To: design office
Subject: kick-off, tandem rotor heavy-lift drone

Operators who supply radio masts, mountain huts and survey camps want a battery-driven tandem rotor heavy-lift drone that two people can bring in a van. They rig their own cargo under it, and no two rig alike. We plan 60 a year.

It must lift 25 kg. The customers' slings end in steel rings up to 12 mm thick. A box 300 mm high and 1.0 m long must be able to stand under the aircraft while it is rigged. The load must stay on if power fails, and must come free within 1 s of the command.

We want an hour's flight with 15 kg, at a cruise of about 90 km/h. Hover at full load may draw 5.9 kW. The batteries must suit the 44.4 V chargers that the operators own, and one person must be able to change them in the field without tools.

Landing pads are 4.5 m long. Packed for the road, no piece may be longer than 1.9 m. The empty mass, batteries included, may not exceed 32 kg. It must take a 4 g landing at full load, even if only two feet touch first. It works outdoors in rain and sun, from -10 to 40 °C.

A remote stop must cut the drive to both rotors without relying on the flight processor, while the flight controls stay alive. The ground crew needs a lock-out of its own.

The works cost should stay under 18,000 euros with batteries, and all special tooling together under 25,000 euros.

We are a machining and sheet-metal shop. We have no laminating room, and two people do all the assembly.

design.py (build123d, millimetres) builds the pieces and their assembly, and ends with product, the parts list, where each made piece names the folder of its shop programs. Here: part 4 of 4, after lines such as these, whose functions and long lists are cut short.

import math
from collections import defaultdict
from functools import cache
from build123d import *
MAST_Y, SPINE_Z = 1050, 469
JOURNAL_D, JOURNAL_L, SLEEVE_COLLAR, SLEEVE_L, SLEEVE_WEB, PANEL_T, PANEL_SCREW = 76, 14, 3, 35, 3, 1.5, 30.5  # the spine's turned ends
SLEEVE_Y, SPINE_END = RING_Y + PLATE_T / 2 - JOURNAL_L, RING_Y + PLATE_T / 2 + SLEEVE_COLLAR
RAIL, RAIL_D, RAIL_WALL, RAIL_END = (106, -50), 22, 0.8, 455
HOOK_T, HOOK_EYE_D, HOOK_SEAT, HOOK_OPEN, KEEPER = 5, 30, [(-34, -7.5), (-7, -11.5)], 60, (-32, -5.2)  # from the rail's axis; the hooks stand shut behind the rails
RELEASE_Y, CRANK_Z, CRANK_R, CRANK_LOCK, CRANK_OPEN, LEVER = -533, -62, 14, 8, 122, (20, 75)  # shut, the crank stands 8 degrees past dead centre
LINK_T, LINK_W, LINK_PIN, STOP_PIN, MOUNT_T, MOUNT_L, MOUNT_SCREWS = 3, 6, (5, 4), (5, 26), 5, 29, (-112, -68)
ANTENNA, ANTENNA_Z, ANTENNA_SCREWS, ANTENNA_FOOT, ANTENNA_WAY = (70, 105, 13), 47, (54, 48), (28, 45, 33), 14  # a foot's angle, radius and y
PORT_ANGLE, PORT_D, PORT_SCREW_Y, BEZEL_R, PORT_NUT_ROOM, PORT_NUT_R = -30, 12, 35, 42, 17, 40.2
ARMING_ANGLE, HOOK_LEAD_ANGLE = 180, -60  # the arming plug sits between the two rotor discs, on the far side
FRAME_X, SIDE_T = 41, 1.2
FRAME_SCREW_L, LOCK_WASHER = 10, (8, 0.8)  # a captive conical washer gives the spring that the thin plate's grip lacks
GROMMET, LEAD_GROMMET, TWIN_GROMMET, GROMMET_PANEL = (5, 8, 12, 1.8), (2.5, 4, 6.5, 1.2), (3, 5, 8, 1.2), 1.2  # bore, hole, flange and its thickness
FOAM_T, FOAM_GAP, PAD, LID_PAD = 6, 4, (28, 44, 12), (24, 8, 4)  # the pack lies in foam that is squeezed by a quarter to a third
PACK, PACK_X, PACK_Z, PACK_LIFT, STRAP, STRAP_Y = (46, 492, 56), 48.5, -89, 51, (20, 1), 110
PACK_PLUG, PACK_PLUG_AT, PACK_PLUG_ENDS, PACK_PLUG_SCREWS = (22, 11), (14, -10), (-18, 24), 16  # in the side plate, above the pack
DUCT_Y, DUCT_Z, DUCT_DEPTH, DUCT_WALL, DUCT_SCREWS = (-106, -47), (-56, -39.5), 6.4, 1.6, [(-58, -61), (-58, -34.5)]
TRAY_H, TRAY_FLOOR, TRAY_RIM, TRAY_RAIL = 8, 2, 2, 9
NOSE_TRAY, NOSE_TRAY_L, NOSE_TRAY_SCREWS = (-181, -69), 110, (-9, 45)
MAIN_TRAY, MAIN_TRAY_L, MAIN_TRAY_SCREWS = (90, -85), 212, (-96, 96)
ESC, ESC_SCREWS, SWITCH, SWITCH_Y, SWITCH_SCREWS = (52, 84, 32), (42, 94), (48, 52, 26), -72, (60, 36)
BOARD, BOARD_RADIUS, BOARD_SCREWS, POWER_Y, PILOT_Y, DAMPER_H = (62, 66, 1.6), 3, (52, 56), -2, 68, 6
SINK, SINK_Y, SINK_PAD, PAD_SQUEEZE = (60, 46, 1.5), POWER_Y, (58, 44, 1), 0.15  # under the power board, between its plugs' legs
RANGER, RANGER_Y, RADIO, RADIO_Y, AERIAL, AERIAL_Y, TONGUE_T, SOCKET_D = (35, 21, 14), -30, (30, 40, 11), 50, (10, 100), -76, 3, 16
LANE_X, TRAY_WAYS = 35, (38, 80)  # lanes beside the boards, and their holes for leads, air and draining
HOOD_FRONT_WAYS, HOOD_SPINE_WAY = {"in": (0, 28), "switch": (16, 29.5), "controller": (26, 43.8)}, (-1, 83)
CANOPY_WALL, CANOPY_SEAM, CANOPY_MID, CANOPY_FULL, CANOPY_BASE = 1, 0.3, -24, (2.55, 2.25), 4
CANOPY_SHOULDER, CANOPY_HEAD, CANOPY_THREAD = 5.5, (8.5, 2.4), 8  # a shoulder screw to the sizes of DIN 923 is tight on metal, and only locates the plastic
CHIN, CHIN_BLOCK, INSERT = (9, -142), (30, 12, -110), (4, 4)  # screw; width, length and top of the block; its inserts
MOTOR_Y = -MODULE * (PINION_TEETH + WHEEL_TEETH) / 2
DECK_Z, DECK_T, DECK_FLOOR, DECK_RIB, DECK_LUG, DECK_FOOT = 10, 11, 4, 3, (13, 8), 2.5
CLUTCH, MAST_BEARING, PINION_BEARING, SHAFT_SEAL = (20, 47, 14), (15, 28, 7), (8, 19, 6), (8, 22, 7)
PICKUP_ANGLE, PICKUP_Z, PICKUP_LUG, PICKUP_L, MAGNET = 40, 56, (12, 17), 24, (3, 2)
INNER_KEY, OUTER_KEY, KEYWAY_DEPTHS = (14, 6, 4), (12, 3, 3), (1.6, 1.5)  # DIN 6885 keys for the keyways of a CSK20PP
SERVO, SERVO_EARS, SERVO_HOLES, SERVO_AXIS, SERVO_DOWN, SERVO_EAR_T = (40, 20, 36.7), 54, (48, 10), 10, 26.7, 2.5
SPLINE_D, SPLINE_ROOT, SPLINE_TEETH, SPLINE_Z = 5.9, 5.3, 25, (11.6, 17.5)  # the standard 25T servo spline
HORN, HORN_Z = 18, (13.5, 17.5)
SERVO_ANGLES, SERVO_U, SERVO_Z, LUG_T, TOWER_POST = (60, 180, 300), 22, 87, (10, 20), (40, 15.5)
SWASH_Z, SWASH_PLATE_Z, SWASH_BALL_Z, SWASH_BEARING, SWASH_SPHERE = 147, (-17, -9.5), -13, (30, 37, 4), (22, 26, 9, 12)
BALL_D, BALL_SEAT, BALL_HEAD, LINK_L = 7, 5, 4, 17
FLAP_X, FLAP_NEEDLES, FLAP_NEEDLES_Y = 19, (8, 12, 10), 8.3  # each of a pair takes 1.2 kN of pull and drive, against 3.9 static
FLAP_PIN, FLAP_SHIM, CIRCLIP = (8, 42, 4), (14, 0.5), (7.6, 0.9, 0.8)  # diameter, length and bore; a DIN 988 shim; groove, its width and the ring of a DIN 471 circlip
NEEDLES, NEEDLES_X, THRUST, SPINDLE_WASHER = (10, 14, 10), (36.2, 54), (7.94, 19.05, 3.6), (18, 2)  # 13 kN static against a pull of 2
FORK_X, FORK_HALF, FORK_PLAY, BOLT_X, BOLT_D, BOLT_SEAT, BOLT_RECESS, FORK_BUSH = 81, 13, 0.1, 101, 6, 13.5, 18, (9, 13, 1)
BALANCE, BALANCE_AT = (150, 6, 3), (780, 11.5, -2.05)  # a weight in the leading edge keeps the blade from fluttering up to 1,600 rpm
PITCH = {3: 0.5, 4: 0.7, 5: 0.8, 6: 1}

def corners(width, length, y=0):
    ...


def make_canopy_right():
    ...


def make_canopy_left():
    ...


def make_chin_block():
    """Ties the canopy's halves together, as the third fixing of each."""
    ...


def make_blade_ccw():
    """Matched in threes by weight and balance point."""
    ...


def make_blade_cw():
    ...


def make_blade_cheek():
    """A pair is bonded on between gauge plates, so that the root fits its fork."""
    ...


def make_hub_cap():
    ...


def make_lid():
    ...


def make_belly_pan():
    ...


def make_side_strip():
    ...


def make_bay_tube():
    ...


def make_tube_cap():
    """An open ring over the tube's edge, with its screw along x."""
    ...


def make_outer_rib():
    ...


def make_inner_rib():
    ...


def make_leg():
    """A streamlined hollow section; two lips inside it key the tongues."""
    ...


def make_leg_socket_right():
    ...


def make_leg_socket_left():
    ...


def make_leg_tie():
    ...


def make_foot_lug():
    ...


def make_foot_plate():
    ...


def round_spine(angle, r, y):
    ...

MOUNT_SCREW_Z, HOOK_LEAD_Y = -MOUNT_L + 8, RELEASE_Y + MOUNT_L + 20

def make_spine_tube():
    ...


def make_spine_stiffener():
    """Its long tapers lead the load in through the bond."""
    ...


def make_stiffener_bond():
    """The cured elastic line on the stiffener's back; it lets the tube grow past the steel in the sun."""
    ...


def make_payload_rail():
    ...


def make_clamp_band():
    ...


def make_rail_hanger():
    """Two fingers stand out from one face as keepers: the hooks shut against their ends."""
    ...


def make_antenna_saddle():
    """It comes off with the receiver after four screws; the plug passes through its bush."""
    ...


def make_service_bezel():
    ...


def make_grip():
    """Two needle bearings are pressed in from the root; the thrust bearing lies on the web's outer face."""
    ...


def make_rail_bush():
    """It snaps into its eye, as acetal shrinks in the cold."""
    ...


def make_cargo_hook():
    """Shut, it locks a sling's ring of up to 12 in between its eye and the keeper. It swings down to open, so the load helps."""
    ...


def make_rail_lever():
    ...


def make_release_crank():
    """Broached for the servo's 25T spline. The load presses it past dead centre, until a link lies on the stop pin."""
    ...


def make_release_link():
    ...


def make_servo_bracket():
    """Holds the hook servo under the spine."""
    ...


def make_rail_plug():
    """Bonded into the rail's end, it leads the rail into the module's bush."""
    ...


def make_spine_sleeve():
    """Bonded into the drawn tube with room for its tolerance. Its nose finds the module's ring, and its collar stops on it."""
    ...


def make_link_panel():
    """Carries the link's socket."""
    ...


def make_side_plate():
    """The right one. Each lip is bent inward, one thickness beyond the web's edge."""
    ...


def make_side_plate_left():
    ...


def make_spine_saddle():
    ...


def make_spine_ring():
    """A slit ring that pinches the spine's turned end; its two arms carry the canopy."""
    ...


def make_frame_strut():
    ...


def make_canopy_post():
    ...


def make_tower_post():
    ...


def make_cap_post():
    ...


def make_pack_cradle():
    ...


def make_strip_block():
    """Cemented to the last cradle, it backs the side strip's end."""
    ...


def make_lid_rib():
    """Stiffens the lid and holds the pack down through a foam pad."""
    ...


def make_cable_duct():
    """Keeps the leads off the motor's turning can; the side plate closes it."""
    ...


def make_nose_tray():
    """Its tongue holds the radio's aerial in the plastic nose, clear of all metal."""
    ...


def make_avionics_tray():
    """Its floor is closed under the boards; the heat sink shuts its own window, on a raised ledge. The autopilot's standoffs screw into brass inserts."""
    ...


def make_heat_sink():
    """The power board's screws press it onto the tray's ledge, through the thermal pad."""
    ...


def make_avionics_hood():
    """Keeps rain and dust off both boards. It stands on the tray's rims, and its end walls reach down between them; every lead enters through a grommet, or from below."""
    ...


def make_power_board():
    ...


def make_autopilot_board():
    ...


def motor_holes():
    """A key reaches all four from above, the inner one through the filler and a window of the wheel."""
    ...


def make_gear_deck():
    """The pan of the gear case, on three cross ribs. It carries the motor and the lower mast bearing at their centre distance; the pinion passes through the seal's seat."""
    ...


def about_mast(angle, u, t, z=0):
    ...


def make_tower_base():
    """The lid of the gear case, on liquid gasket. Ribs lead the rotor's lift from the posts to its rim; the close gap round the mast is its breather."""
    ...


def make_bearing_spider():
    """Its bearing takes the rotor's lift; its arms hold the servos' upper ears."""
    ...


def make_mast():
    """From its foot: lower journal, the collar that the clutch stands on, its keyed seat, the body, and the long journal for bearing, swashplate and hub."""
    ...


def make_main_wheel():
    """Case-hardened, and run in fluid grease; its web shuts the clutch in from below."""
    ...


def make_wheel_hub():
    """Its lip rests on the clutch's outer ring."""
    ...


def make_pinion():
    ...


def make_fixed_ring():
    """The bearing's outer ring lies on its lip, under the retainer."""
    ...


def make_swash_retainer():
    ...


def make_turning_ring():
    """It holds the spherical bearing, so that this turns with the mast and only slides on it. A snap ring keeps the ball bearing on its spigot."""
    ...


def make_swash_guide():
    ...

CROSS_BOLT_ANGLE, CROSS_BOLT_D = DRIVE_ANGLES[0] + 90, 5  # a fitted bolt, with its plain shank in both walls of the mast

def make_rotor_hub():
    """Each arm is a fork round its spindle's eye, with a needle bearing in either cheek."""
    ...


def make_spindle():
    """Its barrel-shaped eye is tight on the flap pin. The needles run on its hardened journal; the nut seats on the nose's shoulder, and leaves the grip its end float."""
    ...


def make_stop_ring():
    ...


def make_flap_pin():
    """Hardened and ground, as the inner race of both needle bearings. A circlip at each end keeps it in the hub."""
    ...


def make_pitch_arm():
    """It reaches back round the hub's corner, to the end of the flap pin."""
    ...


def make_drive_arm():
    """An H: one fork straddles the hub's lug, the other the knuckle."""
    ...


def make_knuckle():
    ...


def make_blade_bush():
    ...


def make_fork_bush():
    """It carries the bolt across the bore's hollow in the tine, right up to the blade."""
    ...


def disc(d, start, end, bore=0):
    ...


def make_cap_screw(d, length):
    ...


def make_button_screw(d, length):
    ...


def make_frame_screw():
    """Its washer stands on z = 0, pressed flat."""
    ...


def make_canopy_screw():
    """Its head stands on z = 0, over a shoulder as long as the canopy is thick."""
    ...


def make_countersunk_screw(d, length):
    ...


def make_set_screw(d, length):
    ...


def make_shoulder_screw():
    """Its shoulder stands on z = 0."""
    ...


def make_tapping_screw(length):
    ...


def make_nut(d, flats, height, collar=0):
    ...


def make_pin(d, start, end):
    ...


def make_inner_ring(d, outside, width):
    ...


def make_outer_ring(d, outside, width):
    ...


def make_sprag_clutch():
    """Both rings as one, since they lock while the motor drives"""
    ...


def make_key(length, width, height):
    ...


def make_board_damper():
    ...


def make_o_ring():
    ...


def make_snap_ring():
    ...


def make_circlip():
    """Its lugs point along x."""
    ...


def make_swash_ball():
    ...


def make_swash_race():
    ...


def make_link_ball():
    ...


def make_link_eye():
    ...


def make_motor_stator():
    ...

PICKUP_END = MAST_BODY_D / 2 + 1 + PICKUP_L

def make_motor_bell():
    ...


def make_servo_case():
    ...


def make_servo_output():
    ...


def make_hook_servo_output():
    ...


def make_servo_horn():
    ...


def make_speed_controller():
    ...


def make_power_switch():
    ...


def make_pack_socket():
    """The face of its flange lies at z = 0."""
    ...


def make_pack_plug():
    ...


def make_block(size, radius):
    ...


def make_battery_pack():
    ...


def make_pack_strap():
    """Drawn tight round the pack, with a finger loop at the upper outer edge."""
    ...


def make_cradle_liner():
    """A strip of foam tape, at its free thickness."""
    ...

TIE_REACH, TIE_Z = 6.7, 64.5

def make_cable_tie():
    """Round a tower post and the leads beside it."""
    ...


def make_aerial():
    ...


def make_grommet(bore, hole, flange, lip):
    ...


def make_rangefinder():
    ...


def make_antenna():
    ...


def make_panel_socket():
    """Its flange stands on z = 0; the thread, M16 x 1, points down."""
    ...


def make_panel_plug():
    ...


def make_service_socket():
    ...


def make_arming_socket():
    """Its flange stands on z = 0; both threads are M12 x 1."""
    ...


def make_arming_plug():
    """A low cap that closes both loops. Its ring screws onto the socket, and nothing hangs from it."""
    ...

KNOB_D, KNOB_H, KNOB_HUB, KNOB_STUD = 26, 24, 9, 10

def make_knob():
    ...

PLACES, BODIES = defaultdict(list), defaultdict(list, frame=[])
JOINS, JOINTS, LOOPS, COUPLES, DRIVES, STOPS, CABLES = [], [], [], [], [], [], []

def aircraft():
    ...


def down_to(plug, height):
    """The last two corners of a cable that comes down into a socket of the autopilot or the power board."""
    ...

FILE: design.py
def wiring(module):
    switch_y, switch_top = MAIN_TRAY[0] + SWITCH_Y, MAIN_TRAY[1] + TRAY_H + SWITCH[2]
    switch_front, switch_back = switch_y - SWITCH[1] / 2, switch_y + SWITCH[1] / 2
    esc_back, esc_top = NOSE_TRAY[0] + ESC[1] / 2, NOSE_TRAY[1] + TRAY_H + ESC[2]
    (y, z), (inner, outer) = PACK_PLUG_AT, (FRAME_X + reach for reach in PACK_PLUG_ENDS)
    for side in (1, -1):
        for d, colour, dy, dz, on_pack, on_switch in ((5, "red", -5.5, 0, 90, 5), (5, "black", 5.5, 0, 83, 5), (2, "grey", 0, -4, 76, 14)):
            module.cable(d, colour, (side * on_pack, 70, PACK_Z + PACK[2]), (side * on_pack, 70, z + dz), (side * on_pack, y + dy, z + dz), (side * outer, y + dy, z + dz))
            module.cable(d, colour, (side * inner, y + dy, z + dz), (side * on_switch, y + dy, z + dz), (side * on_switch, y + dy, switch_top))
    duct, (front, back), (low, high) = FRAME_X - DUCT_DEPTH / 2, DUCT_Y, DUCT_Z
    for z, colour in ((low + 3.5, "red"), (low + 10, "black")):
        module.cable(6, colour, (18, switch_front, z - 9.5), (18, -17, z - 9.5), (duct, back + 7, z), (duct, front - 8, z), (22, -130, z), (22, esc_back, z))
    for x, colour in ((-7, "red"), (0, "yellow"), (7, "black")):
        module.cable(5, colour, (x, esc_back - 9, esc_top), (x, esc_back - 9, DECK_Z - 4), (x, MOTOR_Y - math.sqrt(28 ** 2 - x ** 2), DECK_Z - 4))
    front_ways = {plug: (x, MAIN_TRAY[1] + z) for plug, (x, z) in HOOD_FRONT_WAYS.items()}
    x, z = front_ways["in"]
    module.cable(3, "red", (x, switch_back, z), *down_to("in", z))
    module.cable(3.5, "red", *down_to("out", -43)[::-1], *down_to("power", -43))
    x, z = front_ways["switch"]
    module.cable(3, "grey", (x, switch_back, z), (x, 76, z), (x + 2, 100, -47), *down_to("switch", -47))
    x, z = front_ways["controller"]
    module.cable(2.5, "grey", (22, esc_back, z), (22, -128, z), (duct - 1.6, front - 6, z), (duct - 1.6, 0, z), (x, 30, z), (x, 100, z), *down_to("controller", z))
    (y, floor), under = (NOSE_TRAY[0] + AERIAL_Y, NOSE_TRAY[1] + TONGUE_T - 8), MAIN_TRAY[1] - 7
    radio = MAIN_TRAY[0] + RADIO_Y - 12
    module.cable(2, "black", (0, y, floor), (0, y, floor - 8), (34, y + 7, floor - 8), (34, y + 7, z), (duct + 1.5, -205, z), (duct + 1.5, -33, z), (duct + 1.5, -33, -78),
                 (29, -33, under - 2.5), (29, radio, under - 2.5), (RADIO[0] / 2, radio, under - 2.5))
    for plug, size, y, hole in zip(("ranger", "radio"), (RANGER, RADIO), (RANGER_Y, RADIO_Y), TRAY_WAYS):
        y, hole = MAIN_TRAY[0] + y, MAIN_TRAY[0] + hole
        module.cable(2, "grey", (size[0] / 2, y, under), (LANE_X, y, under), (LANE_X, hole, under), (LANE_X, hole, -52), *down_to(plug, -52))
    x, y = HOOD_SPINE_WAY[0], MAIN_TRAY[0] + HOOD_SPINE_WAY[1]
    module.cable(5, "grey", (0, SLEEVE_Y - PANEL_T - 26, 0), (0, y - 3, 0), (x, y + 0.6, -42), *down_to("spine", -60))

    def tied(angle, out, *heights):
        return [about_mast(angle, TOWER_POST[0] + TIE_REACH + out, TOWER_POST[1], z) for z in heights]

    lead_t, high, low = LUG_T[1] + SERVO_EAR_T + SERVO_DOWN, TIE_Z + 11.5, TIE_Z - 11.5
    ways = [[(-40, 92, high)], [(-47, -61, high), *tied(SERVO_ANGLES[1], 0, high, low), (-47, 80, low)], [(45, 49, high), *tied(SERVO_ANGLES[0], 1.2, high, low), (5, 90, low)]]
    for k, (angle, way) in enumerate(zip(SERVO_ANGLES, ways), 1):
        module.cable(2.5, "black", *[about_mast(angle, SERVO_U, lead_t + out, high) for out in (0, 12)], *way, *down_to(f"servo {k}", 10 * k))
    module.cable(2.5, "grey", *[about_mast(PICKUP_ANGLE, PICKUP_END + out, 0, PICKUP_Z) for out in (0, 9)], *tied(SERVO_ANGLES[0], -1.5, PICKUP_Z, 74), (-12, 62, 74), *down_to("pickup", 40))


def spine_wiring(spine):
    """The link joins both modules."""
    end = MAST_Y - SLEEVE_Y + PANEL_T - 15
    spine.cable(5, "grey", (0, -end, 0), (0, end, 0))
    spine.cable(3, "black", (0, 0, ANTENNA_Z), (0, 0, 5), (0, -end, 5))
    spine.cable(2, "black", round_spine(PORT_ANGLE, BEZEL_R - 14, 0), round_spine(PORT_ANGLE, 14, 0), (5, 60, 0), (5, end, 0))
    for way in (1, -1):
        spine.cable(2, "red", (14 - BEZEL_R, 2 * way, 0), (-14, 2 * way, 0), (-5, 60 * way, 0), (-5, end * way, 0))
    spine.cable(2.5, "black", *[(0, RELEASE_Y + SERVO_DOWN + out, CRANK_Z) for out in (0, 10)], *[round_spine(HOOK_LEAD_ANGLE, r, HOOK_LEAD_Y) for r in (56, 6)], round_spine(HOOK_LEAD_ANGLE, 6, -end))


# ---------------------------------------------------------------- the product

BLACK = "#1d1d1f anodised aluminium"
ALUMINIUM, DURAL, SHEET, BARE = ("aluminium 6061-T6", BLACK), ("aluminium 7075-T6", BLACK), ("aluminium 5052-H32", BLACK), ("aluminium 6061-T6", "aluminium")
ACETAL, PRINTED, STEEL = ("acetal (POM)", "black plastic"), ("ASA", "black plastic"), ("alloy steel 42CrMo4", "blackened steel")
GLOSS, SPRUCE = ("ABS", "#1b1b1d paint"), ("spruce", "#d9d9d9 paint")
MOTOR = "brushless outrunner motor 5045 with cooling fan, 280 KV, 44 V, 4 kW steady, 6 kW peak, shaft 8"
THRUST_NAME = "needle thrust bearing NTA-512 with two TRA-512 washers, 7.94 x 19.05 x 3.6"
ARMING = "GX12 circular connector, 4 pins, 125 V 5 A, panel socket with screw-locked shorting cap"
SERVO_NAME = "brushless servo, standard case, metal gears, 25T spline, 180 deg, 8 V, 4 A peak, 5 N m, 60 deg in 0.1 s"
CONNECTOR = "GX16 circular connector, 8 pins, 125 V 5 A, panel socket with locking plug"
STANDARDS = {"Screw": "ISO4762", "Button screw": "ISO7380", "Countersunk screw": "ISO10642", "Set screw": "ISO4026", "Tapping screw": "TAPPING", "Rod": "ROD", "Dowel": "ISO2338", "Lock nut": "ISO7040",
             "Thin nut": "ISO4035", "Washer": "ISO7089", "Insert": "INSERT"}


def made(stuff, *names):
    return {name: {"folder": name.lower().replace(" ", "_"), "material": stuff[0], "finish": stuff[1]} for name in names}


def bought(name, grams, finish="steel", material="steel", **words):
    return {"bought": name, "grams": grams, "finish": finish, "material": material, **words}


def tapped(d, start, end):
    return {"male": False, "d": d, "pitch": PITCH[d], "from": start, "to": end}


def stud(d, start, end):
    return {**tapped(d, (0, 0, start), (0, 0, end)), "male": True}


def fine_thread(male, start, end, d=SOCKET_D):
    return {"male": male, "d": d, "pitch": 1, "from": [0, 0, start], "to": [0, 0, end]}


def fasteners():
    names = [name.rpartition(" ") for name in PLACES]
    return {f"{kind} {size}": {"bought": f"{STANDARDS[kind]} {size}"} for kind, _, size in names if kind in STANDARDS and size[-1].isdigit()}


def servos(collective, roll, yaw):
    """The horns' angles, for a tilt about the guide's pin. The rear rotor turns the other way, so its pitch arms trail and its swashplate sinks to lift.
    Either disc answers a quarter turn after its pitch, so both tilt 30 degrees round from their swashplates; in flight the autopilot mixes this one angle out."""
    mix = (("front", collective, roll + yaw), ("rear", -collective, yaw - roll))
    return {f"{end} servo {k}": lift + share * tilt for end, lift, tilt in mix for k, share in enumerate((1, -2, 1), 1)}


def flight(turns, controls, coning, crank, seconds):
    flaps = {f"{end} flap {k}": coning for end in ("front", "rear") for k in (1, 2, 3)}
    return {"move": {"front rotor": 360 * turns, "rear rotor": 360 * turns, **servos(*controls), **flaps, "release": crank}, "seconds": seconds, "steady": True}


def copies(name, piece):
    return [place * piece for place in PLACES[name]]


if __name__ == "__main__":
    order = aircraft()
    assembly = Compound(children=[
        *copies("Spine tube", make_spine_tube()),  # Spine tube
        *copies("Spine stiffener", make_spine_stiffener()),  # Spine stiffener
        *copies("Spine sleeve", make_spine_sleeve()),  # Spine sleeve
        *copies("Link panel", make_link_panel()),  # Link panel
        *copies("Rail hanger", make_rail_hanger()),  # Rail hanger
        *copies("Clamp band", make_clamp_band()),  # Clamp band
        *copies("Payload rail", make_payload_rail()),  # Payload rail
        *copies("Rail bush", make_rail_bush()),  # Rail bush
        *copies("Rail plug", make_rail_plug()),  # Rail plug
        *copies("Cargo hook", make_cargo_hook()),  # Cargo hook
        *copies("Rail lever", make_rail_lever()),  # Rail lever
        *copies("Release crank", make_release_crank()),  # Release crank
        *copies("Release link", make_release_link()),  # Release link
        *copies("Antenna saddle", make_antenna_saddle()),  # Antenna saddle
        *copies("Service bezel", make_service_bezel()),  # Service bezel
        *copies("Side plate", make_side_plate()),  # Side plate
        *copies("Side plate left", make_side_plate_left()),  # Side plate left
        *copies("Frame strut", make_frame_strut()),  # Frame strut
        *copies("Spine ring", make_spine_ring()),  # Spine ring
        *copies("Spine saddle", make_spine_saddle()),  # Spine saddle
        *copies("Outer rib", make_outer_rib()),  # Outer rib
        *copies("Inner rib", make_inner_rib()),  # Inner rib
        *copies("Pack cradle", make_pack_cradle()),  # Pack cradle
        *copies("Strip block", make_strip_block()),  # Strip block
        *copies("Cable duct", make_cable_duct()),  # Cable duct
        *copies("Servo bracket", make_servo_bracket()),  # Servo bracket
        *copies("Lid", make_lid()),  # Lid
        *copies("Lid rib", make_lid_rib()),  # Lid rib
        *copies("Side strip", make_side_strip()),  # Side strip
        *copies("Belly pan", make_belly_pan()),  # Belly pan
        *copies("Bay tube", make_bay_tube()),  # Bay tube
        *copies("Tube cap", make_tube_cap()),  # Tube cap
        *copies("Nose tray", make_nose_tray()),  # Nose tray
        *copies("Avionics tray", make_avionics_tray()),  # Avionics tray
        *copies("Avionics hood", make_avionics_hood()),  # Avionics hood
        *copies("Heat sink", make_heat_sink()),  # Heat sink
        *copies("Power board", make_power_board()),  # Power board
        *copies("Autopilot board", make_autopilot_board()),  # Autopilot board
        *copies("Canopy right", make_canopy_right()),  # Canopy right
        *copies("Canopy left", make_canopy_left()),  # Canopy left
        *copies("Canopy post", make_canopy_post()),  # Canopy post
        *copies("Chin block", make_chin_block()),  # Chin block
        *copies("Leg", make_leg()),  # Leg
        *copies("Leg socket right", make_leg_socket_right()),  # Leg socket right
        *copies("Leg socket left", make_leg_socket_left()),  # Leg socket left
        *copies("Leg tie", make_leg_tie()),  # Leg tie
        *copies("Foot lug", make_foot_lug()),  # Foot lug
        *copies("Foot plate", make_foot_plate()),  # Foot plate
        *copies("Gear deck", make_gear_deck()),  # Gear deck
        *copies("Tower base", make_tower_base()),  # Tower base
        *copies("Tower post", make_tower_post()),  # Tower post
        *copies("Bearing spider", make_bearing_spider()),  # Bearing spider
        *copies("Mast", make_mast()),  # Mast
        *copies("Main wheel", make_main_wheel()),  # Main wheel
        *copies("Wheel hub", make_wheel_hub()),  # Wheel hub
        *copies("Pinion", make_pinion()),  # Pinion
        *copies("Fixed ring", make_fixed_ring()),  # Fixed ring
        *copies("Turning ring", make_turning_ring()),  # Turning ring
        *copies("Swash retainer", make_swash_retainer()),  # Swash retainer
        *copies("Swash guide", make_swash_guide()),  # Swash guide
        *copies("Rotor hub", make_rotor_hub()),  # Rotor hub
        *copies("Spindle", make_spindle()),  # Spindle
        *copies("Flap pin", make_flap_pin()),  # Flap pin
        *copies("Stop ring", make_stop_ring()),  # Stop ring
        *copies("Grip", make_grip()),  # Grip
        *copies("Fork bush", make_fork_bush()),  # Fork bush
        *copies("Pitch arm", make_pitch_arm()),  # Pitch arm
        *copies("Drive arm", make_drive_arm()),  # Drive arm
        *copies("Knuckle", make_knuckle()),  # Knuckle
        *copies("Blade CCW", make_blade_ccw()),  # Blade CCW
        *copies("Blade CW", make_blade_cw()),  # Blade CW
        *copies("Blade cheek", make_blade_cheek()),  # Blade cheek
        *copies("Blade bush", make_blade_bush()),  # Blade bush
        *copies("Cap post", make_cap_post()),  # Cap post
        *copies("Hub cap", make_hub_cap()),  # Hub cap
        *copies("Motor stator", make_motor_stator()),  # Motor stator
        *copies("Motor bell", make_motor_bell()),  # Motor bell
        *copies("Speed controller", make_speed_controller()),  # Speed controller
        *copies("Power switch", make_power_switch()),  # Power switch
        *copies("Battery pack", make_battery_pack()),  # Battery pack
        *copies("Pack strap", make_pack_strap()),  # Pack strap
        *copies("Pack socket", make_pack_socket()),  # Pack socket
        *copies("Pack plug", make_pack_plug()),  # Pack plug
        *copies("Servo case", make_servo_case()),  # Servo case
        *copies("Servo output", make_servo_output()),  # Servo output
        *copies("Hook servo output", make_hook_servo_output()),  # Hook servo output
        *copies("Servo horn", make_servo_horn()),  # Servo horn
        *copies("Sprag clutch", make_sprag_clutch()),  # Sprag clutch
        *copies("Inner key", make_key(*INNER_KEY)),  # Inner key
        *copies("Outer key", make_key(*OUTER_KEY)),  # Outer key
        *copies("Blade bolt", make_cap_screw(BOLT_D, 38)),  # Blade bolt
        *copies("Mast bolt", make_cap_screw(CROSS_BOLT_D, 32)),  # Mast bolt
        *copies("Shoulder screw", make_shoulder_screw()),  # Shoulder screw
        *copies("Canopy shoulder screw", make_canopy_screw()),  # Canopy shoulder screw
        *copies("Lock screw M4x10", make_frame_screw()),  # Lock screw M4x10
        *copies("Balance weight", make_block(BALANCE, 0.5)),  # Balance weight
        *copies("Mast bearing outer", make_outer_ring(*MAST_BEARING)),  # Mast bearing outer
        *copies("Mast bearing inner", make_inner_ring(*MAST_BEARING)),  # Mast bearing inner
        *copies("Pinion bearing outer", make_outer_ring(*PINION_BEARING)),  # Pinion bearing outer
        *copies("Pinion bearing inner", make_inner_ring(*PINION_BEARING)),  # Pinion bearing inner
        *copies("Shaft seal", disc(SHAFT_SEAL[1], 0, SHAFT_SEAL[2], SHAFT_SEAL[0])),  # Shaft seal
        *copies("Needle bearing", disc(NEEDLES[1], 0, NEEDLES[2], NEEDLES[0] + 0.02)),  # Needle bearing
        *copies("Flap bearing", disc(FLAP_NEEDLES[1], 0, FLAP_NEEDLES[2], FLAP_NEEDLES[0] + 0.02)),  # Flap bearing
        *copies("Flap shim", disc(FLAP_SHIM[0], 0, FLAP_SHIM[1], FLAP_PIN[0] + 0.1)),  # Flap shim
        *copies("Circlip", make_circlip()),  # Circlip
        *copies("Swash bearing outer", make_outer_ring(*SWASH_BEARING)),  # Swash bearing outer
        *copies("Swash bearing inner", make_inner_ring(*SWASH_BEARING)),  # Swash bearing inner
        *copies("Thrust bearing seat", disc(THRUST[1], 0, THRUST[2] - 0.8, THRUST[0] + 0.1)),  # Thrust bearing seat
        *copies("Thrust bearing washer", disc(THRUST[1] - 0.2, THRUST[2] - 0.8, THRUST[2], THRUST[0])),  # Thrust bearing washer
        *copies("Swash race", make_swash_race()),  # Swash race
        *copies("Swash ball", make_swash_ball()),  # Swash ball
        *copies("Snap ring", make_snap_ring()),  # Snap ring
        *copies("Link eye", make_link_eye()),  # Link eye
        *copies("Link ball", make_link_ball()),  # Link ball
        *copies("Spindle washer", disc(SPINDLE_WASHER[0], 0, SPINDLE_WASHER[1], 6.4)),  # Spindle washer
        *copies("Spindle nut", make_nut(6, 10, 4.5, 1.5)),  # Spindle nut
        *copies("O-ring", make_o_ring()),  # O-ring
        *copies("Magnet", make_pin(MAGNET[0], 0, MAGNET[1])),  # Magnet
        *copies("Speed pickup", make_pin(6, -PICKUP_L, 0)),  # Speed pickup
        *copies("Rangefinder", make_rangefinder()),  # Rangefinder
        *copies("Radio", make_block(RADIO, 2)),  # Radio
        *copies("Aerial", make_aerial()),  # Aerial
        *copies("Antenna", make_antenna()),  # Antenna
        *copies("Service socket", make_service_socket()),  # Service socket
        *copies("Panel socket", make_panel_socket()),  # Panel socket
        *copies("Link plug", make_panel_plug()),  # Link plug
        *copies("Arming socket", make_arming_socket()),  # Arming socket
        *copies("Arming plug", make_arming_plug()),  # Arming plug
        *copies("Arming nut", make_nut(PORT_D, 14, 2.5)),  # Arming nut
        *copies("Panel nut", make_nut(SOCKET_D, 19, 3)),  # Panel nut
        *copies("Board damper", make_board_damper()),  # Board damper
        *copies("Stiffener bond", make_stiffener_bond()),  # Stiffener bond
        *copies("Thermal pad", make_block(SINK_PAD, 1)),  # Thermal pad
        *copies("Pack pad", make_block(PAD, 4)),  # Pack pad
        *copies("Lid pad", make_block(LID_PAD, 0.5)),  # Lid pad
        *copies("Cradle liner", make_cradle_liner()),  # Cradle liner

        *copies("Grommet", make_grommet(*GROMMET)),  # Grommet
        *copies("Lead grommet", make_grommet(*LEAD_GROMMET)),  # Lead grommet
        *copies("Twin grommet", make_grommet(*TWIN_GROMMET)),  # Twin grommet
        *copies("Cable tie", make_cable_tie()),  # Cable tie
        *copies("Knob", make_knob()),  # Knob
        *copies("Screw M3x8", make_cap_screw(3, 8)),  # Screw M3x8
        *copies("Screw M3x10", make_cap_screw(3, 10)),  # Screw M3x10
        *copies("Screw M3x12", make_cap_screw(3, 12)),  # Screw M3x12
        *copies("Screw M3x16", make_cap_screw(3, 16)),  # Screw M3x16
        *copies("Screw M4x10", make_cap_screw(4, 10)),  # Screw M4x10
        *copies("Screw M4x12", make_cap_screw(4, 12)),  # Screw M4x12
        *copies("Screw M4x20", make_cap_screw(4, 20)),  # Screw M4x20
        *copies("Screw M4x65", make_cap_screw(4, 65)),  # Screw M4x65
        *copies("Screw M5x20", make_cap_screw(5, 20)),  # Screw M5x20
        *copies("Button screw M3x5", make_button_screw(3, 5)),  # Button screw M3x5
        *copies("Button screw M3x6", make_button_screw(3, 6)),  # Button screw M3x6
        *copies("Button screw M4x8", make_button_screw(4, 8)),  # Button screw M4x8
        *copies("Button screw M4x12", make_button_screw(4, 12)),  # Button screw M4x12
        *copies("Button screw M4x16", make_button_screw(4, 16)),  # Button screw M4x16
        *copies("Button screw M5x45", make_button_screw(5, 45)),  # Button screw M5x45
        *copies("Button screw M6x8", make_button_screw(6, 8)),  # Button screw M6x8
        *copies("Countersunk screw M4x10", make_countersunk_screw(4, 10)),  # Countersunk screw M4x10
        *copies("Set screw M4x4", make_set_screw(4, 4)),  # Set screw M4x4
        *copies("Tapping screw 2.9x6.5", make_tapping_screw(6.5)),  # Tapping screw 2.9x6.5
        *copies("Tapping screw 2.9x9.5", make_tapping_screw(9.5)),  # Tapping screw 2.9x9.5
        *copies("Rod M3x16", make_pin(3, -16, 0)),  # Rod M3x16
        *copies("Rod M3x30", make_pin(3, -30, 0)),  # Rod M3x30
        *copies("Rod M3x45", make_pin(3, -45, 0)),  # Rod M3x45
        *copies("Dowel 2.5x8", make_pin(2.5, 0, 8)),  # Dowel 2.5x8
        *copies("Dowel 3x8", make_pin(3, 0, 8)),  # Dowel 3x8
        *copies("Dowel 3x14", make_pin(3, 0, 14)),  # Dowel 3x14
        *copies("Dowel 3x30", make_pin(3, 0, 30)),  # Dowel 3x30
        *copies("Dowel 4x20", make_pin(4, 0, 20)),  # Dowel 4x20
        *copies("Dowel 5x26", make_pin(STOP_PIN[0], 0, STOP_PIN[1])),  # Dowel 5x26
        *copies("Thin nut M6", make_nut(6, 10, 3)),  # Thin nut M6
        *copies("Washer M3", disc(7, 0, 0.5, 3.2)),  # Washer M3
        *copies("Insert M3x4", disc(INSERT[0], -INSERT[1], 0, 3)),  # Insert M3x4
        *copies("Lock nut M5", make_nut(5, 8, 4.7, 1.5)),  # Lock nut M5
        *copies("Lock nut M6", make_nut(6, 10, 5.2, 1.8)),  # Lock nut M6
    ])

    product = {
        "name": "Avidrone 210TL tandem-rotor cargo helicopter",
        "yearly": 60,
        "pieces": {
            **made(ALUMINIUM, "Spine tube", "Clamp band", "Payload rail", "Rail plug", "Frame strut", "Spine ring", "Spine saddle", "Outer rib", "Inner rib", "Bay tube",
                   "Canopy post", "Servo bracket", "Leg"),
            **made(("aluminium 6063-T6", BLACK), "Heat sink"),
            **made(BARE, "Spine sleeve", "Foot lug", "Foot plate", "Gear deck", "Tower base", "Tower post", "Bearing spider"),
            **made(DURAL, "Rail hanger", "Cargo hook", "Rail lever", "Release crank", "Release link", "Side plate", "Side plate left", "Leg socket right", "Leg socket left", "Leg tie",
                   "Wheel hub", "Fixed ring", "Turning ring", "Swash retainer", "Rotor hub", "Grip", "Pitch arm", "Knuckle"),
            **made(ACETAL, "Rail bush", "Swash guide", "Drive arm", "Cap post"),
            **made(PRINTED, "Antenna saddle", "Service bezel", "Pack cradle", "Strip block", "Cable duct", "Lid rib", "Tube cap", "Nose tray", "Avionics tray", "Avionics hood", "Chin block"),
            **made(SHEET, "Lid", "Side strip", "Belly pan", "Link panel"),
            **made(("FR4", "green plastic"), "Power board", "Autopilot board"),
            **made(GLOSS, "Canopy right", "Canopy left"),
            **made(STEEL, "Mast", "Fork bush", "Stop ring"),
            **made(("structural steel S355", "zinc steel"), "Spine stiffener"),
            **made(("case-hardening steel 16MnCr5", "blackened steel"), "Pinion", "Main wheel", "Spindle", "Flap pin"),
            **made(SPRUCE, "Blade CCW", "Blade CW"),
            **made(("aluminium 7075-T6", "#d9d9d9 paint"), "Blade cheek"),
            **made(("brass C360", "brass"), "Blade bush"),
            **made(("aluminium 3003-H14", "#1b1b1d paint"), "Hub cap"),
            "Motor stator": bought(MOTOR, 540, "copper", threads=[tapped(4, (x, y, 0), (x, y, -7.5)) for x, y in motor_holes()]),
            "Motor bell": bought(MOTOR, 340, "blackened steel"),
            "Speed controller": bought("brushless speed controller with governor, 60 V 200 A", 220, "aluminium", "aluminium"),
            "Power switch": bought("solid-state power switch with fuses, precharge, current and voltage sensor, 60 V 200 A", 110, "red plastic", "ABS"),
            "Battery pack": bought("lithium polymer battery pack 12S, 44.4 V 14 Ah, with protection board and thermistor", 3000, "black plastic", "lithium cells in PVC"),
            "Pack strap": bought("hook-and-loop strap 20 x 1 with finger loop", 4, "red rubber", "polyester webbing", flexible=True),
            "Pack socket": bought("anti-spark battery socket with flange, 2 poles 60 V 90 A and 2 signal pins", 8, "yellow plastic", "PA6",
                                  threads=[tapped(3, (x, 0, 0), (x, 0, -4)) for x in (-PACK_PLUG_SCREWS, PACK_PLUG_SCREWS)]),
            "Pack plug": bought("anti-spark battery plug, 2 poles 60 V 90 A and 2 signal pins", 7, "yellow plastic", "PA6"),
            "Servo case": bought(SERVO_NAME, 70, "black plastic", "aluminium"),
            "Servo output": bought(SERVO_NAME, 3),
            "Hook servo output": bought(SERVO_NAME, 3, threads=[tapped(3, (0, 0, SPLINE_Z[1]), (0, 0, SPLINE_Z[1] - 7))]),
            "Servo horn": bought(SERVO_NAME, 2, "red anodised aluminium", "aluminium", threads=[tapped(3, (HORN, 0, HORN_Z[1]), (HORN, 0, HORN_Z[0]))]),
            "Sprag clutch": bought("sprag clutch bearing CSK20PP with two keyways, 20 x 47 x 14, 50 N m", 110),
            "Inner key": bought("parallel key DIN 6885 A 6 x 4 x 14", 2.4),
            "Outer key": bought("parallel key DIN 6885 A 3 x 3 x 12", 0.8),
            "Blade bolt": bought("shouldered blade bolt M6 x 38, class 12.9, plain shank 28", 10, "blackened steel", threads=[stud(BOLT_D, -28, -38)]),
            "Mast bolt": bought("fitted bolt M5 x 32, class 12.9, plain shank 22.5", 6, "blackened steel", threads=[stud(CROSS_BOLT_D, -22.5, -32)]),
            "Shoulder screw": bought("shoulder screw 5 x 4, M4", 2.8, threads=[stud(4, 0, -5)]),
            "Canopy shoulder screw": bought("socket button shoulder screw 5.5 x 1, M4 x 8, head 8.5, with nylon locking patch", 1.5, "blackened steel",
                                            threads=[stud(4, -CANOPY_WALL, -CANOPY_WALL - CANOPY_THREAD)]),
            "Lock screw M4x10": bought("socket button screw M4 x 10, class 10.9, with captive conical lock washer 8 x 0.8", 1.6, "blackened steel", threads=[stud(4, 0, LOCK_WASHER[1] - FRAME_SCREW_L)]),
            "Balance weight": bought("tungsten alloy balance bar 6 x 3 x 150", 49, "#d9d9d9 paint", "tungsten"),
            "Mast bearing outer": {"bought": "BEARING 6902"},
            "Mast bearing inner": {"bought": "BEARING 6902"},
            "Pinion bearing outer": {"bought": "BEARING 698"},
            "Pinion bearing inner": {"bought": "BEARING 698"},
            "Shaft seal": bought("rotary shaft seal 8 x 22 x 7, type A, FKM", 5.1, "black rubber", "rubber FKM"),
            "Needle bearing": bought("needle roller bearing HK 1010, 10 x 14 x 10, 5.3 kN static", 4.1),
            "Flap bearing": bought("needle roller bearing HK 0810, 8 x 12 x 10, 3.9 kN static", 3),
            "Flap shim": bought("shim ring 8 x 14 x 0.5, steel, DIN 988", 0.4),
            "Circlip": bought("shaft circlip DIN 471 8 x 0.8, groove 7.6 x 0.9", 0.235, "blackened steel", "spring steel", flexible=True),
            "Swash bearing outer": bought("thin section ball bearing 6706, 30 x 37 x 4", 5),
            "Swash bearing inner": bought("thin section ball bearing 6706, 30 x 37 x 4", 3),
            "Thrust bearing seat": bought(THRUST_NAME, 3.5),
            "Thrust bearing washer": bought(THRUST_NAME, 1.5),
            "Swash race": bought("spherical plain bearing GE15C, 15 x 26 x 12", 14),
            "Swash ball": bought("spherical plain bearing GE15C, 15 x 26 x 12", 14),
            "Link eye": bought("ball link M3 with 7 mm ball", 0.6, "black plastic", "PA6-GF30", threads=[tapped(3, (LINK_L, 0, 0), (7.5, 0, 0))]),
            "Link ball": bought("ball link M3 with 7 mm ball", 1.1),
            "Snap ring": bought("flat wire snap ring for a 30 mm shaft, 29 x 32 x 1.05", 1.2, material="spring steel", flexible=True),
            "Spindle washer": bought("hardened washer 6.4 x 18 x 2", 3.5),
            "Spindle nut": bought("all-metal lock nut M6, ISO 7042, class 10", 2.5, threads=[tapped(6, (0, 0, 0), (0, 0, 6))]),
            "O-ring": {"bought": "ORING 10x5"},
            "Magnet": {"bought": "MAGNET 3x2"},
            "Speed pickup": bought("Hall speed sensor M6, 5 V", 5, threads=[stud(6, 0, -PICKUP_L)]),
            "Rangefinder": bought("laser rangefinder 40 m, 5 V 0.6 W", 12, "black plastic", "ABS"),
            "Radio": bought("telemetry radio 900 MHz with aerial socket and a switched output, 5 V 1 W", 18, "grey plastic", "ABS"),
            "Aerial": bought("whip aerial 900 MHz with M6 stud and coaxial lead", 10, "black plastic", "ABS", threads=[stud(6, 0, -8)]),
            "Antenna": bought("satellite receiver with antenna and compass, CAN, 8 V 0.5 W", 70, "#2a2a2c plastic", "ASA", threads=[tapped(3, (x, y, 0), (x, y, 7)) for x, y in corners(*ANTENNA_SCREWS)]),
            "Service socket": bought("USB-C to CAN service socket, panel 12 mm, 5 V", 4, "black plastic", "PA6"),
            "Panel socket": bought(CONNECTOR, 9, "chrome", "zinc", threads=[fine_thread(True, 0, -15), fine_thread(True, 2, 7)]),
            "Link plug": bought(CONNECTOR, 12, "chrome", "zinc", threads=[fine_thread(False, 2.5, 7)]),
            "Arming socket": bought(ARMING, 4, "chrome", "zinc", threads=[fine_thread(True, 0, -8, PORT_D), fine_thread(True, 2, 7, PORT_D)]),
            "Arming plug": bought(ARMING, 5, "red paint", "zinc", threads=[fine_thread(False, 2.5, 7, PORT_D)]),
            "Arming nut": bought("panel nut M12 x 1", 1.1, threads=[fine_thread(False, 0, 2.5, PORT_D)]),
            "Panel nut": bought("panel nut M16 x 1", 2.5, threads=[fine_thread(False, 0, 3)]),
            "Board damper": bought("anti-vibration standoff M3, 7 x 6, stud and tapped hole", 1, "black rubber", "brass",  # rubber between two brass ends
                                   threads=[tapped(3, (0, 0, DAMPER_H), (0, 0, DAMPER_H - 4.5)), stud(3, 0, -6)]),
            "Stiffener bond": bought("elastic two-part polyurethane adhesive with 0.5 mm spacer beads, 15 ml", 17, "black rubber", "rubber"),
            "Thermal pad": bought("thermal pad 58 x 44 x 1, silicone, 3 W/mK, insulating, tacky", 6.5, "grey rubber", "silicone"),
            "Pack pad": bought("self-adhesive foam pad 28 x 44 x 12", 1.2, "black rubber", "foam"),
            "Lid pad": bought("self-adhesive foam tape 8 x 4, 24 long", 0.1, "black rubber", "foam"),
            "Cradle liner": bought("self-adhesive foam tape 8 x 6, 110 long", 0.5, "black rubber", "foam"),
            "Cable tie": bought("cable tie 2.5 x 100, nylon, 80 N", 0.3, "black plastic", "pa66", flexible=True),
            "Grommet": bought("rubber grommet for an 8 mm hole, 8 x 5, 1.2 mm panel", 0.5, "black rubber", "rubber", flexible=True),
            "Lead grommet": bought("rubber grommet for a 4 mm hole, 4 x 2.5, 1.2 mm panel", 0.1, "black rubber", "rubber", flexible=True),
            "Twin grommet": bought("rubber grommet for a 5 mm hole, 5 x 3, 1.2 mm panel", 0.15, "black rubber", "rubber", flexible=True),
            "Knob": bought("star knob 26 with shank, M5x10 stud with nylon locking patch", 9, "#3a3a3c plastic", "PA6-GF30", threads=[stud(5, 0, -KNOB_STUD)]),
            **fasteners(),
        },
        "bodies": BODIES,
        # "glue" is medium-strength retaining compound at bearings, keys and pinion, which parts with a puller, the backing of foam tape and thermal pads,
        # elastic polyurethane at the spine's stiffeners, neutral silicone round the heat sinks, and epoxy elsewhere.
        # Metal threads take threadlocker, or a nylon patch where they hold ABS
        "joins": JOINS,
        "joints": JOINTS,
        "loops": LOOPS,
        "couples": COUPLES,  # hardened steel, lapped as a pair and run in grease; the clutch lets the rotor overrun a stopped motor
        "stops": STOPS,
        "drives": DRIVES,
        # Rails of each module:
        #   44.4 V, 67 A in hover at full load, 130 A peak: two packs > 5 mm leads > anti-spark plugs in the side plates > power switch (fuses, current and voltage sensor) > 6 mm leads
        #   in the duct > speed controller > three 5 mm phases > motor. Each pack's thermistor comes through the signal pins of its plug to the switch.
        #   44.4 V, 4 A: fused tap of the switch > 3 mm twin > power board "in".
        #   8 V, 17 A peak: two step-down converters, each limited at 20 A, joined by diodes > 3.5 mm twin > autopilot "power"; it backs up the other module's autopilot through the spine.
        #   5 V, 0.8 A and 3.3 V, 0.3 A: a step-down converter and a regulator on the autopilot.
        # Each of these has one cable to the autopilot's socket of its name: servo 1 to 3 (8 V, 4 A peak, a fuse each, pulse), controller (throttle pulse), switch (enable, current,
        # pack voltage, thermistors), pickup (5 V, speed of the mast), ranger and radio (5 V, serial, the radio's stop; a coaxial lead goes on to the aerial) and spine.
        # The spine's link has 8 V and CAN for the other module, the receiver and the service socket, each module's arming loop, and the hook servo's 8 V and pulse from the front module.
        # The converters hold their limit for 53 ms, so a shorted servo blows its own fuse within 7 ms and the others keep their rail; the hook's fuse is the fastest.
        # Stop: each switch's enable comes from a latch on its autopilot, and runs through one loop of the screw-locked arming plug.
        # The latch stays set through a reset of the processor, while the speed controller holds its last throttle.
        # The remote stop clears the latch by its own wire from the radio, past the processor, and cuts both motors while the servos stay powered. There is no brake.
        # The plug is the ground crew's lock-out: it goes in last and comes out first, with the rotors at rest.
        # The packs are charged off the aircraft; the service socket carries data only.
        "cables": CABLES,
        "order": order,
        "balances": True,
        "tools": [{"on": "Rail hanger-1", "at": [0, 0, SPINE_Z + RAIL[1] + HOOK_SEAT[1][1]], "payload_kg": 25}],  # the load hangs in the four hooks, which are locked to the spine while shut
        "carries": [{"on": [f"Cargo hook-{k}" for k in (1, 2, 3, 4)], "newtons": 245}],
        # The autopilot keeps each disc within 5 degrees of square to its mast, clear of the flap stops; the rest of the swashplate's tilt trims forward flight.
        "show": [
            flight(0.25, (0, 0, 0), 0, 0, 0.8),
            flight(1, (26, 0, 0), 3, 0, 1.2),
            flight(2, (22, 4, 0), 3, 0, 1.3),
            flight(3, (16, 0, -4), 2.5, 0, 1.3),
            flight(3.75, (-5, -4, 0), 0, 0, 1.2),
            flight(4, (0, 0, 0), 0, CRANK_OPEN, 1.2),
        ],
        "spec": {"grams": 25000, "volts": 44.4, "watts": 5900},
    }
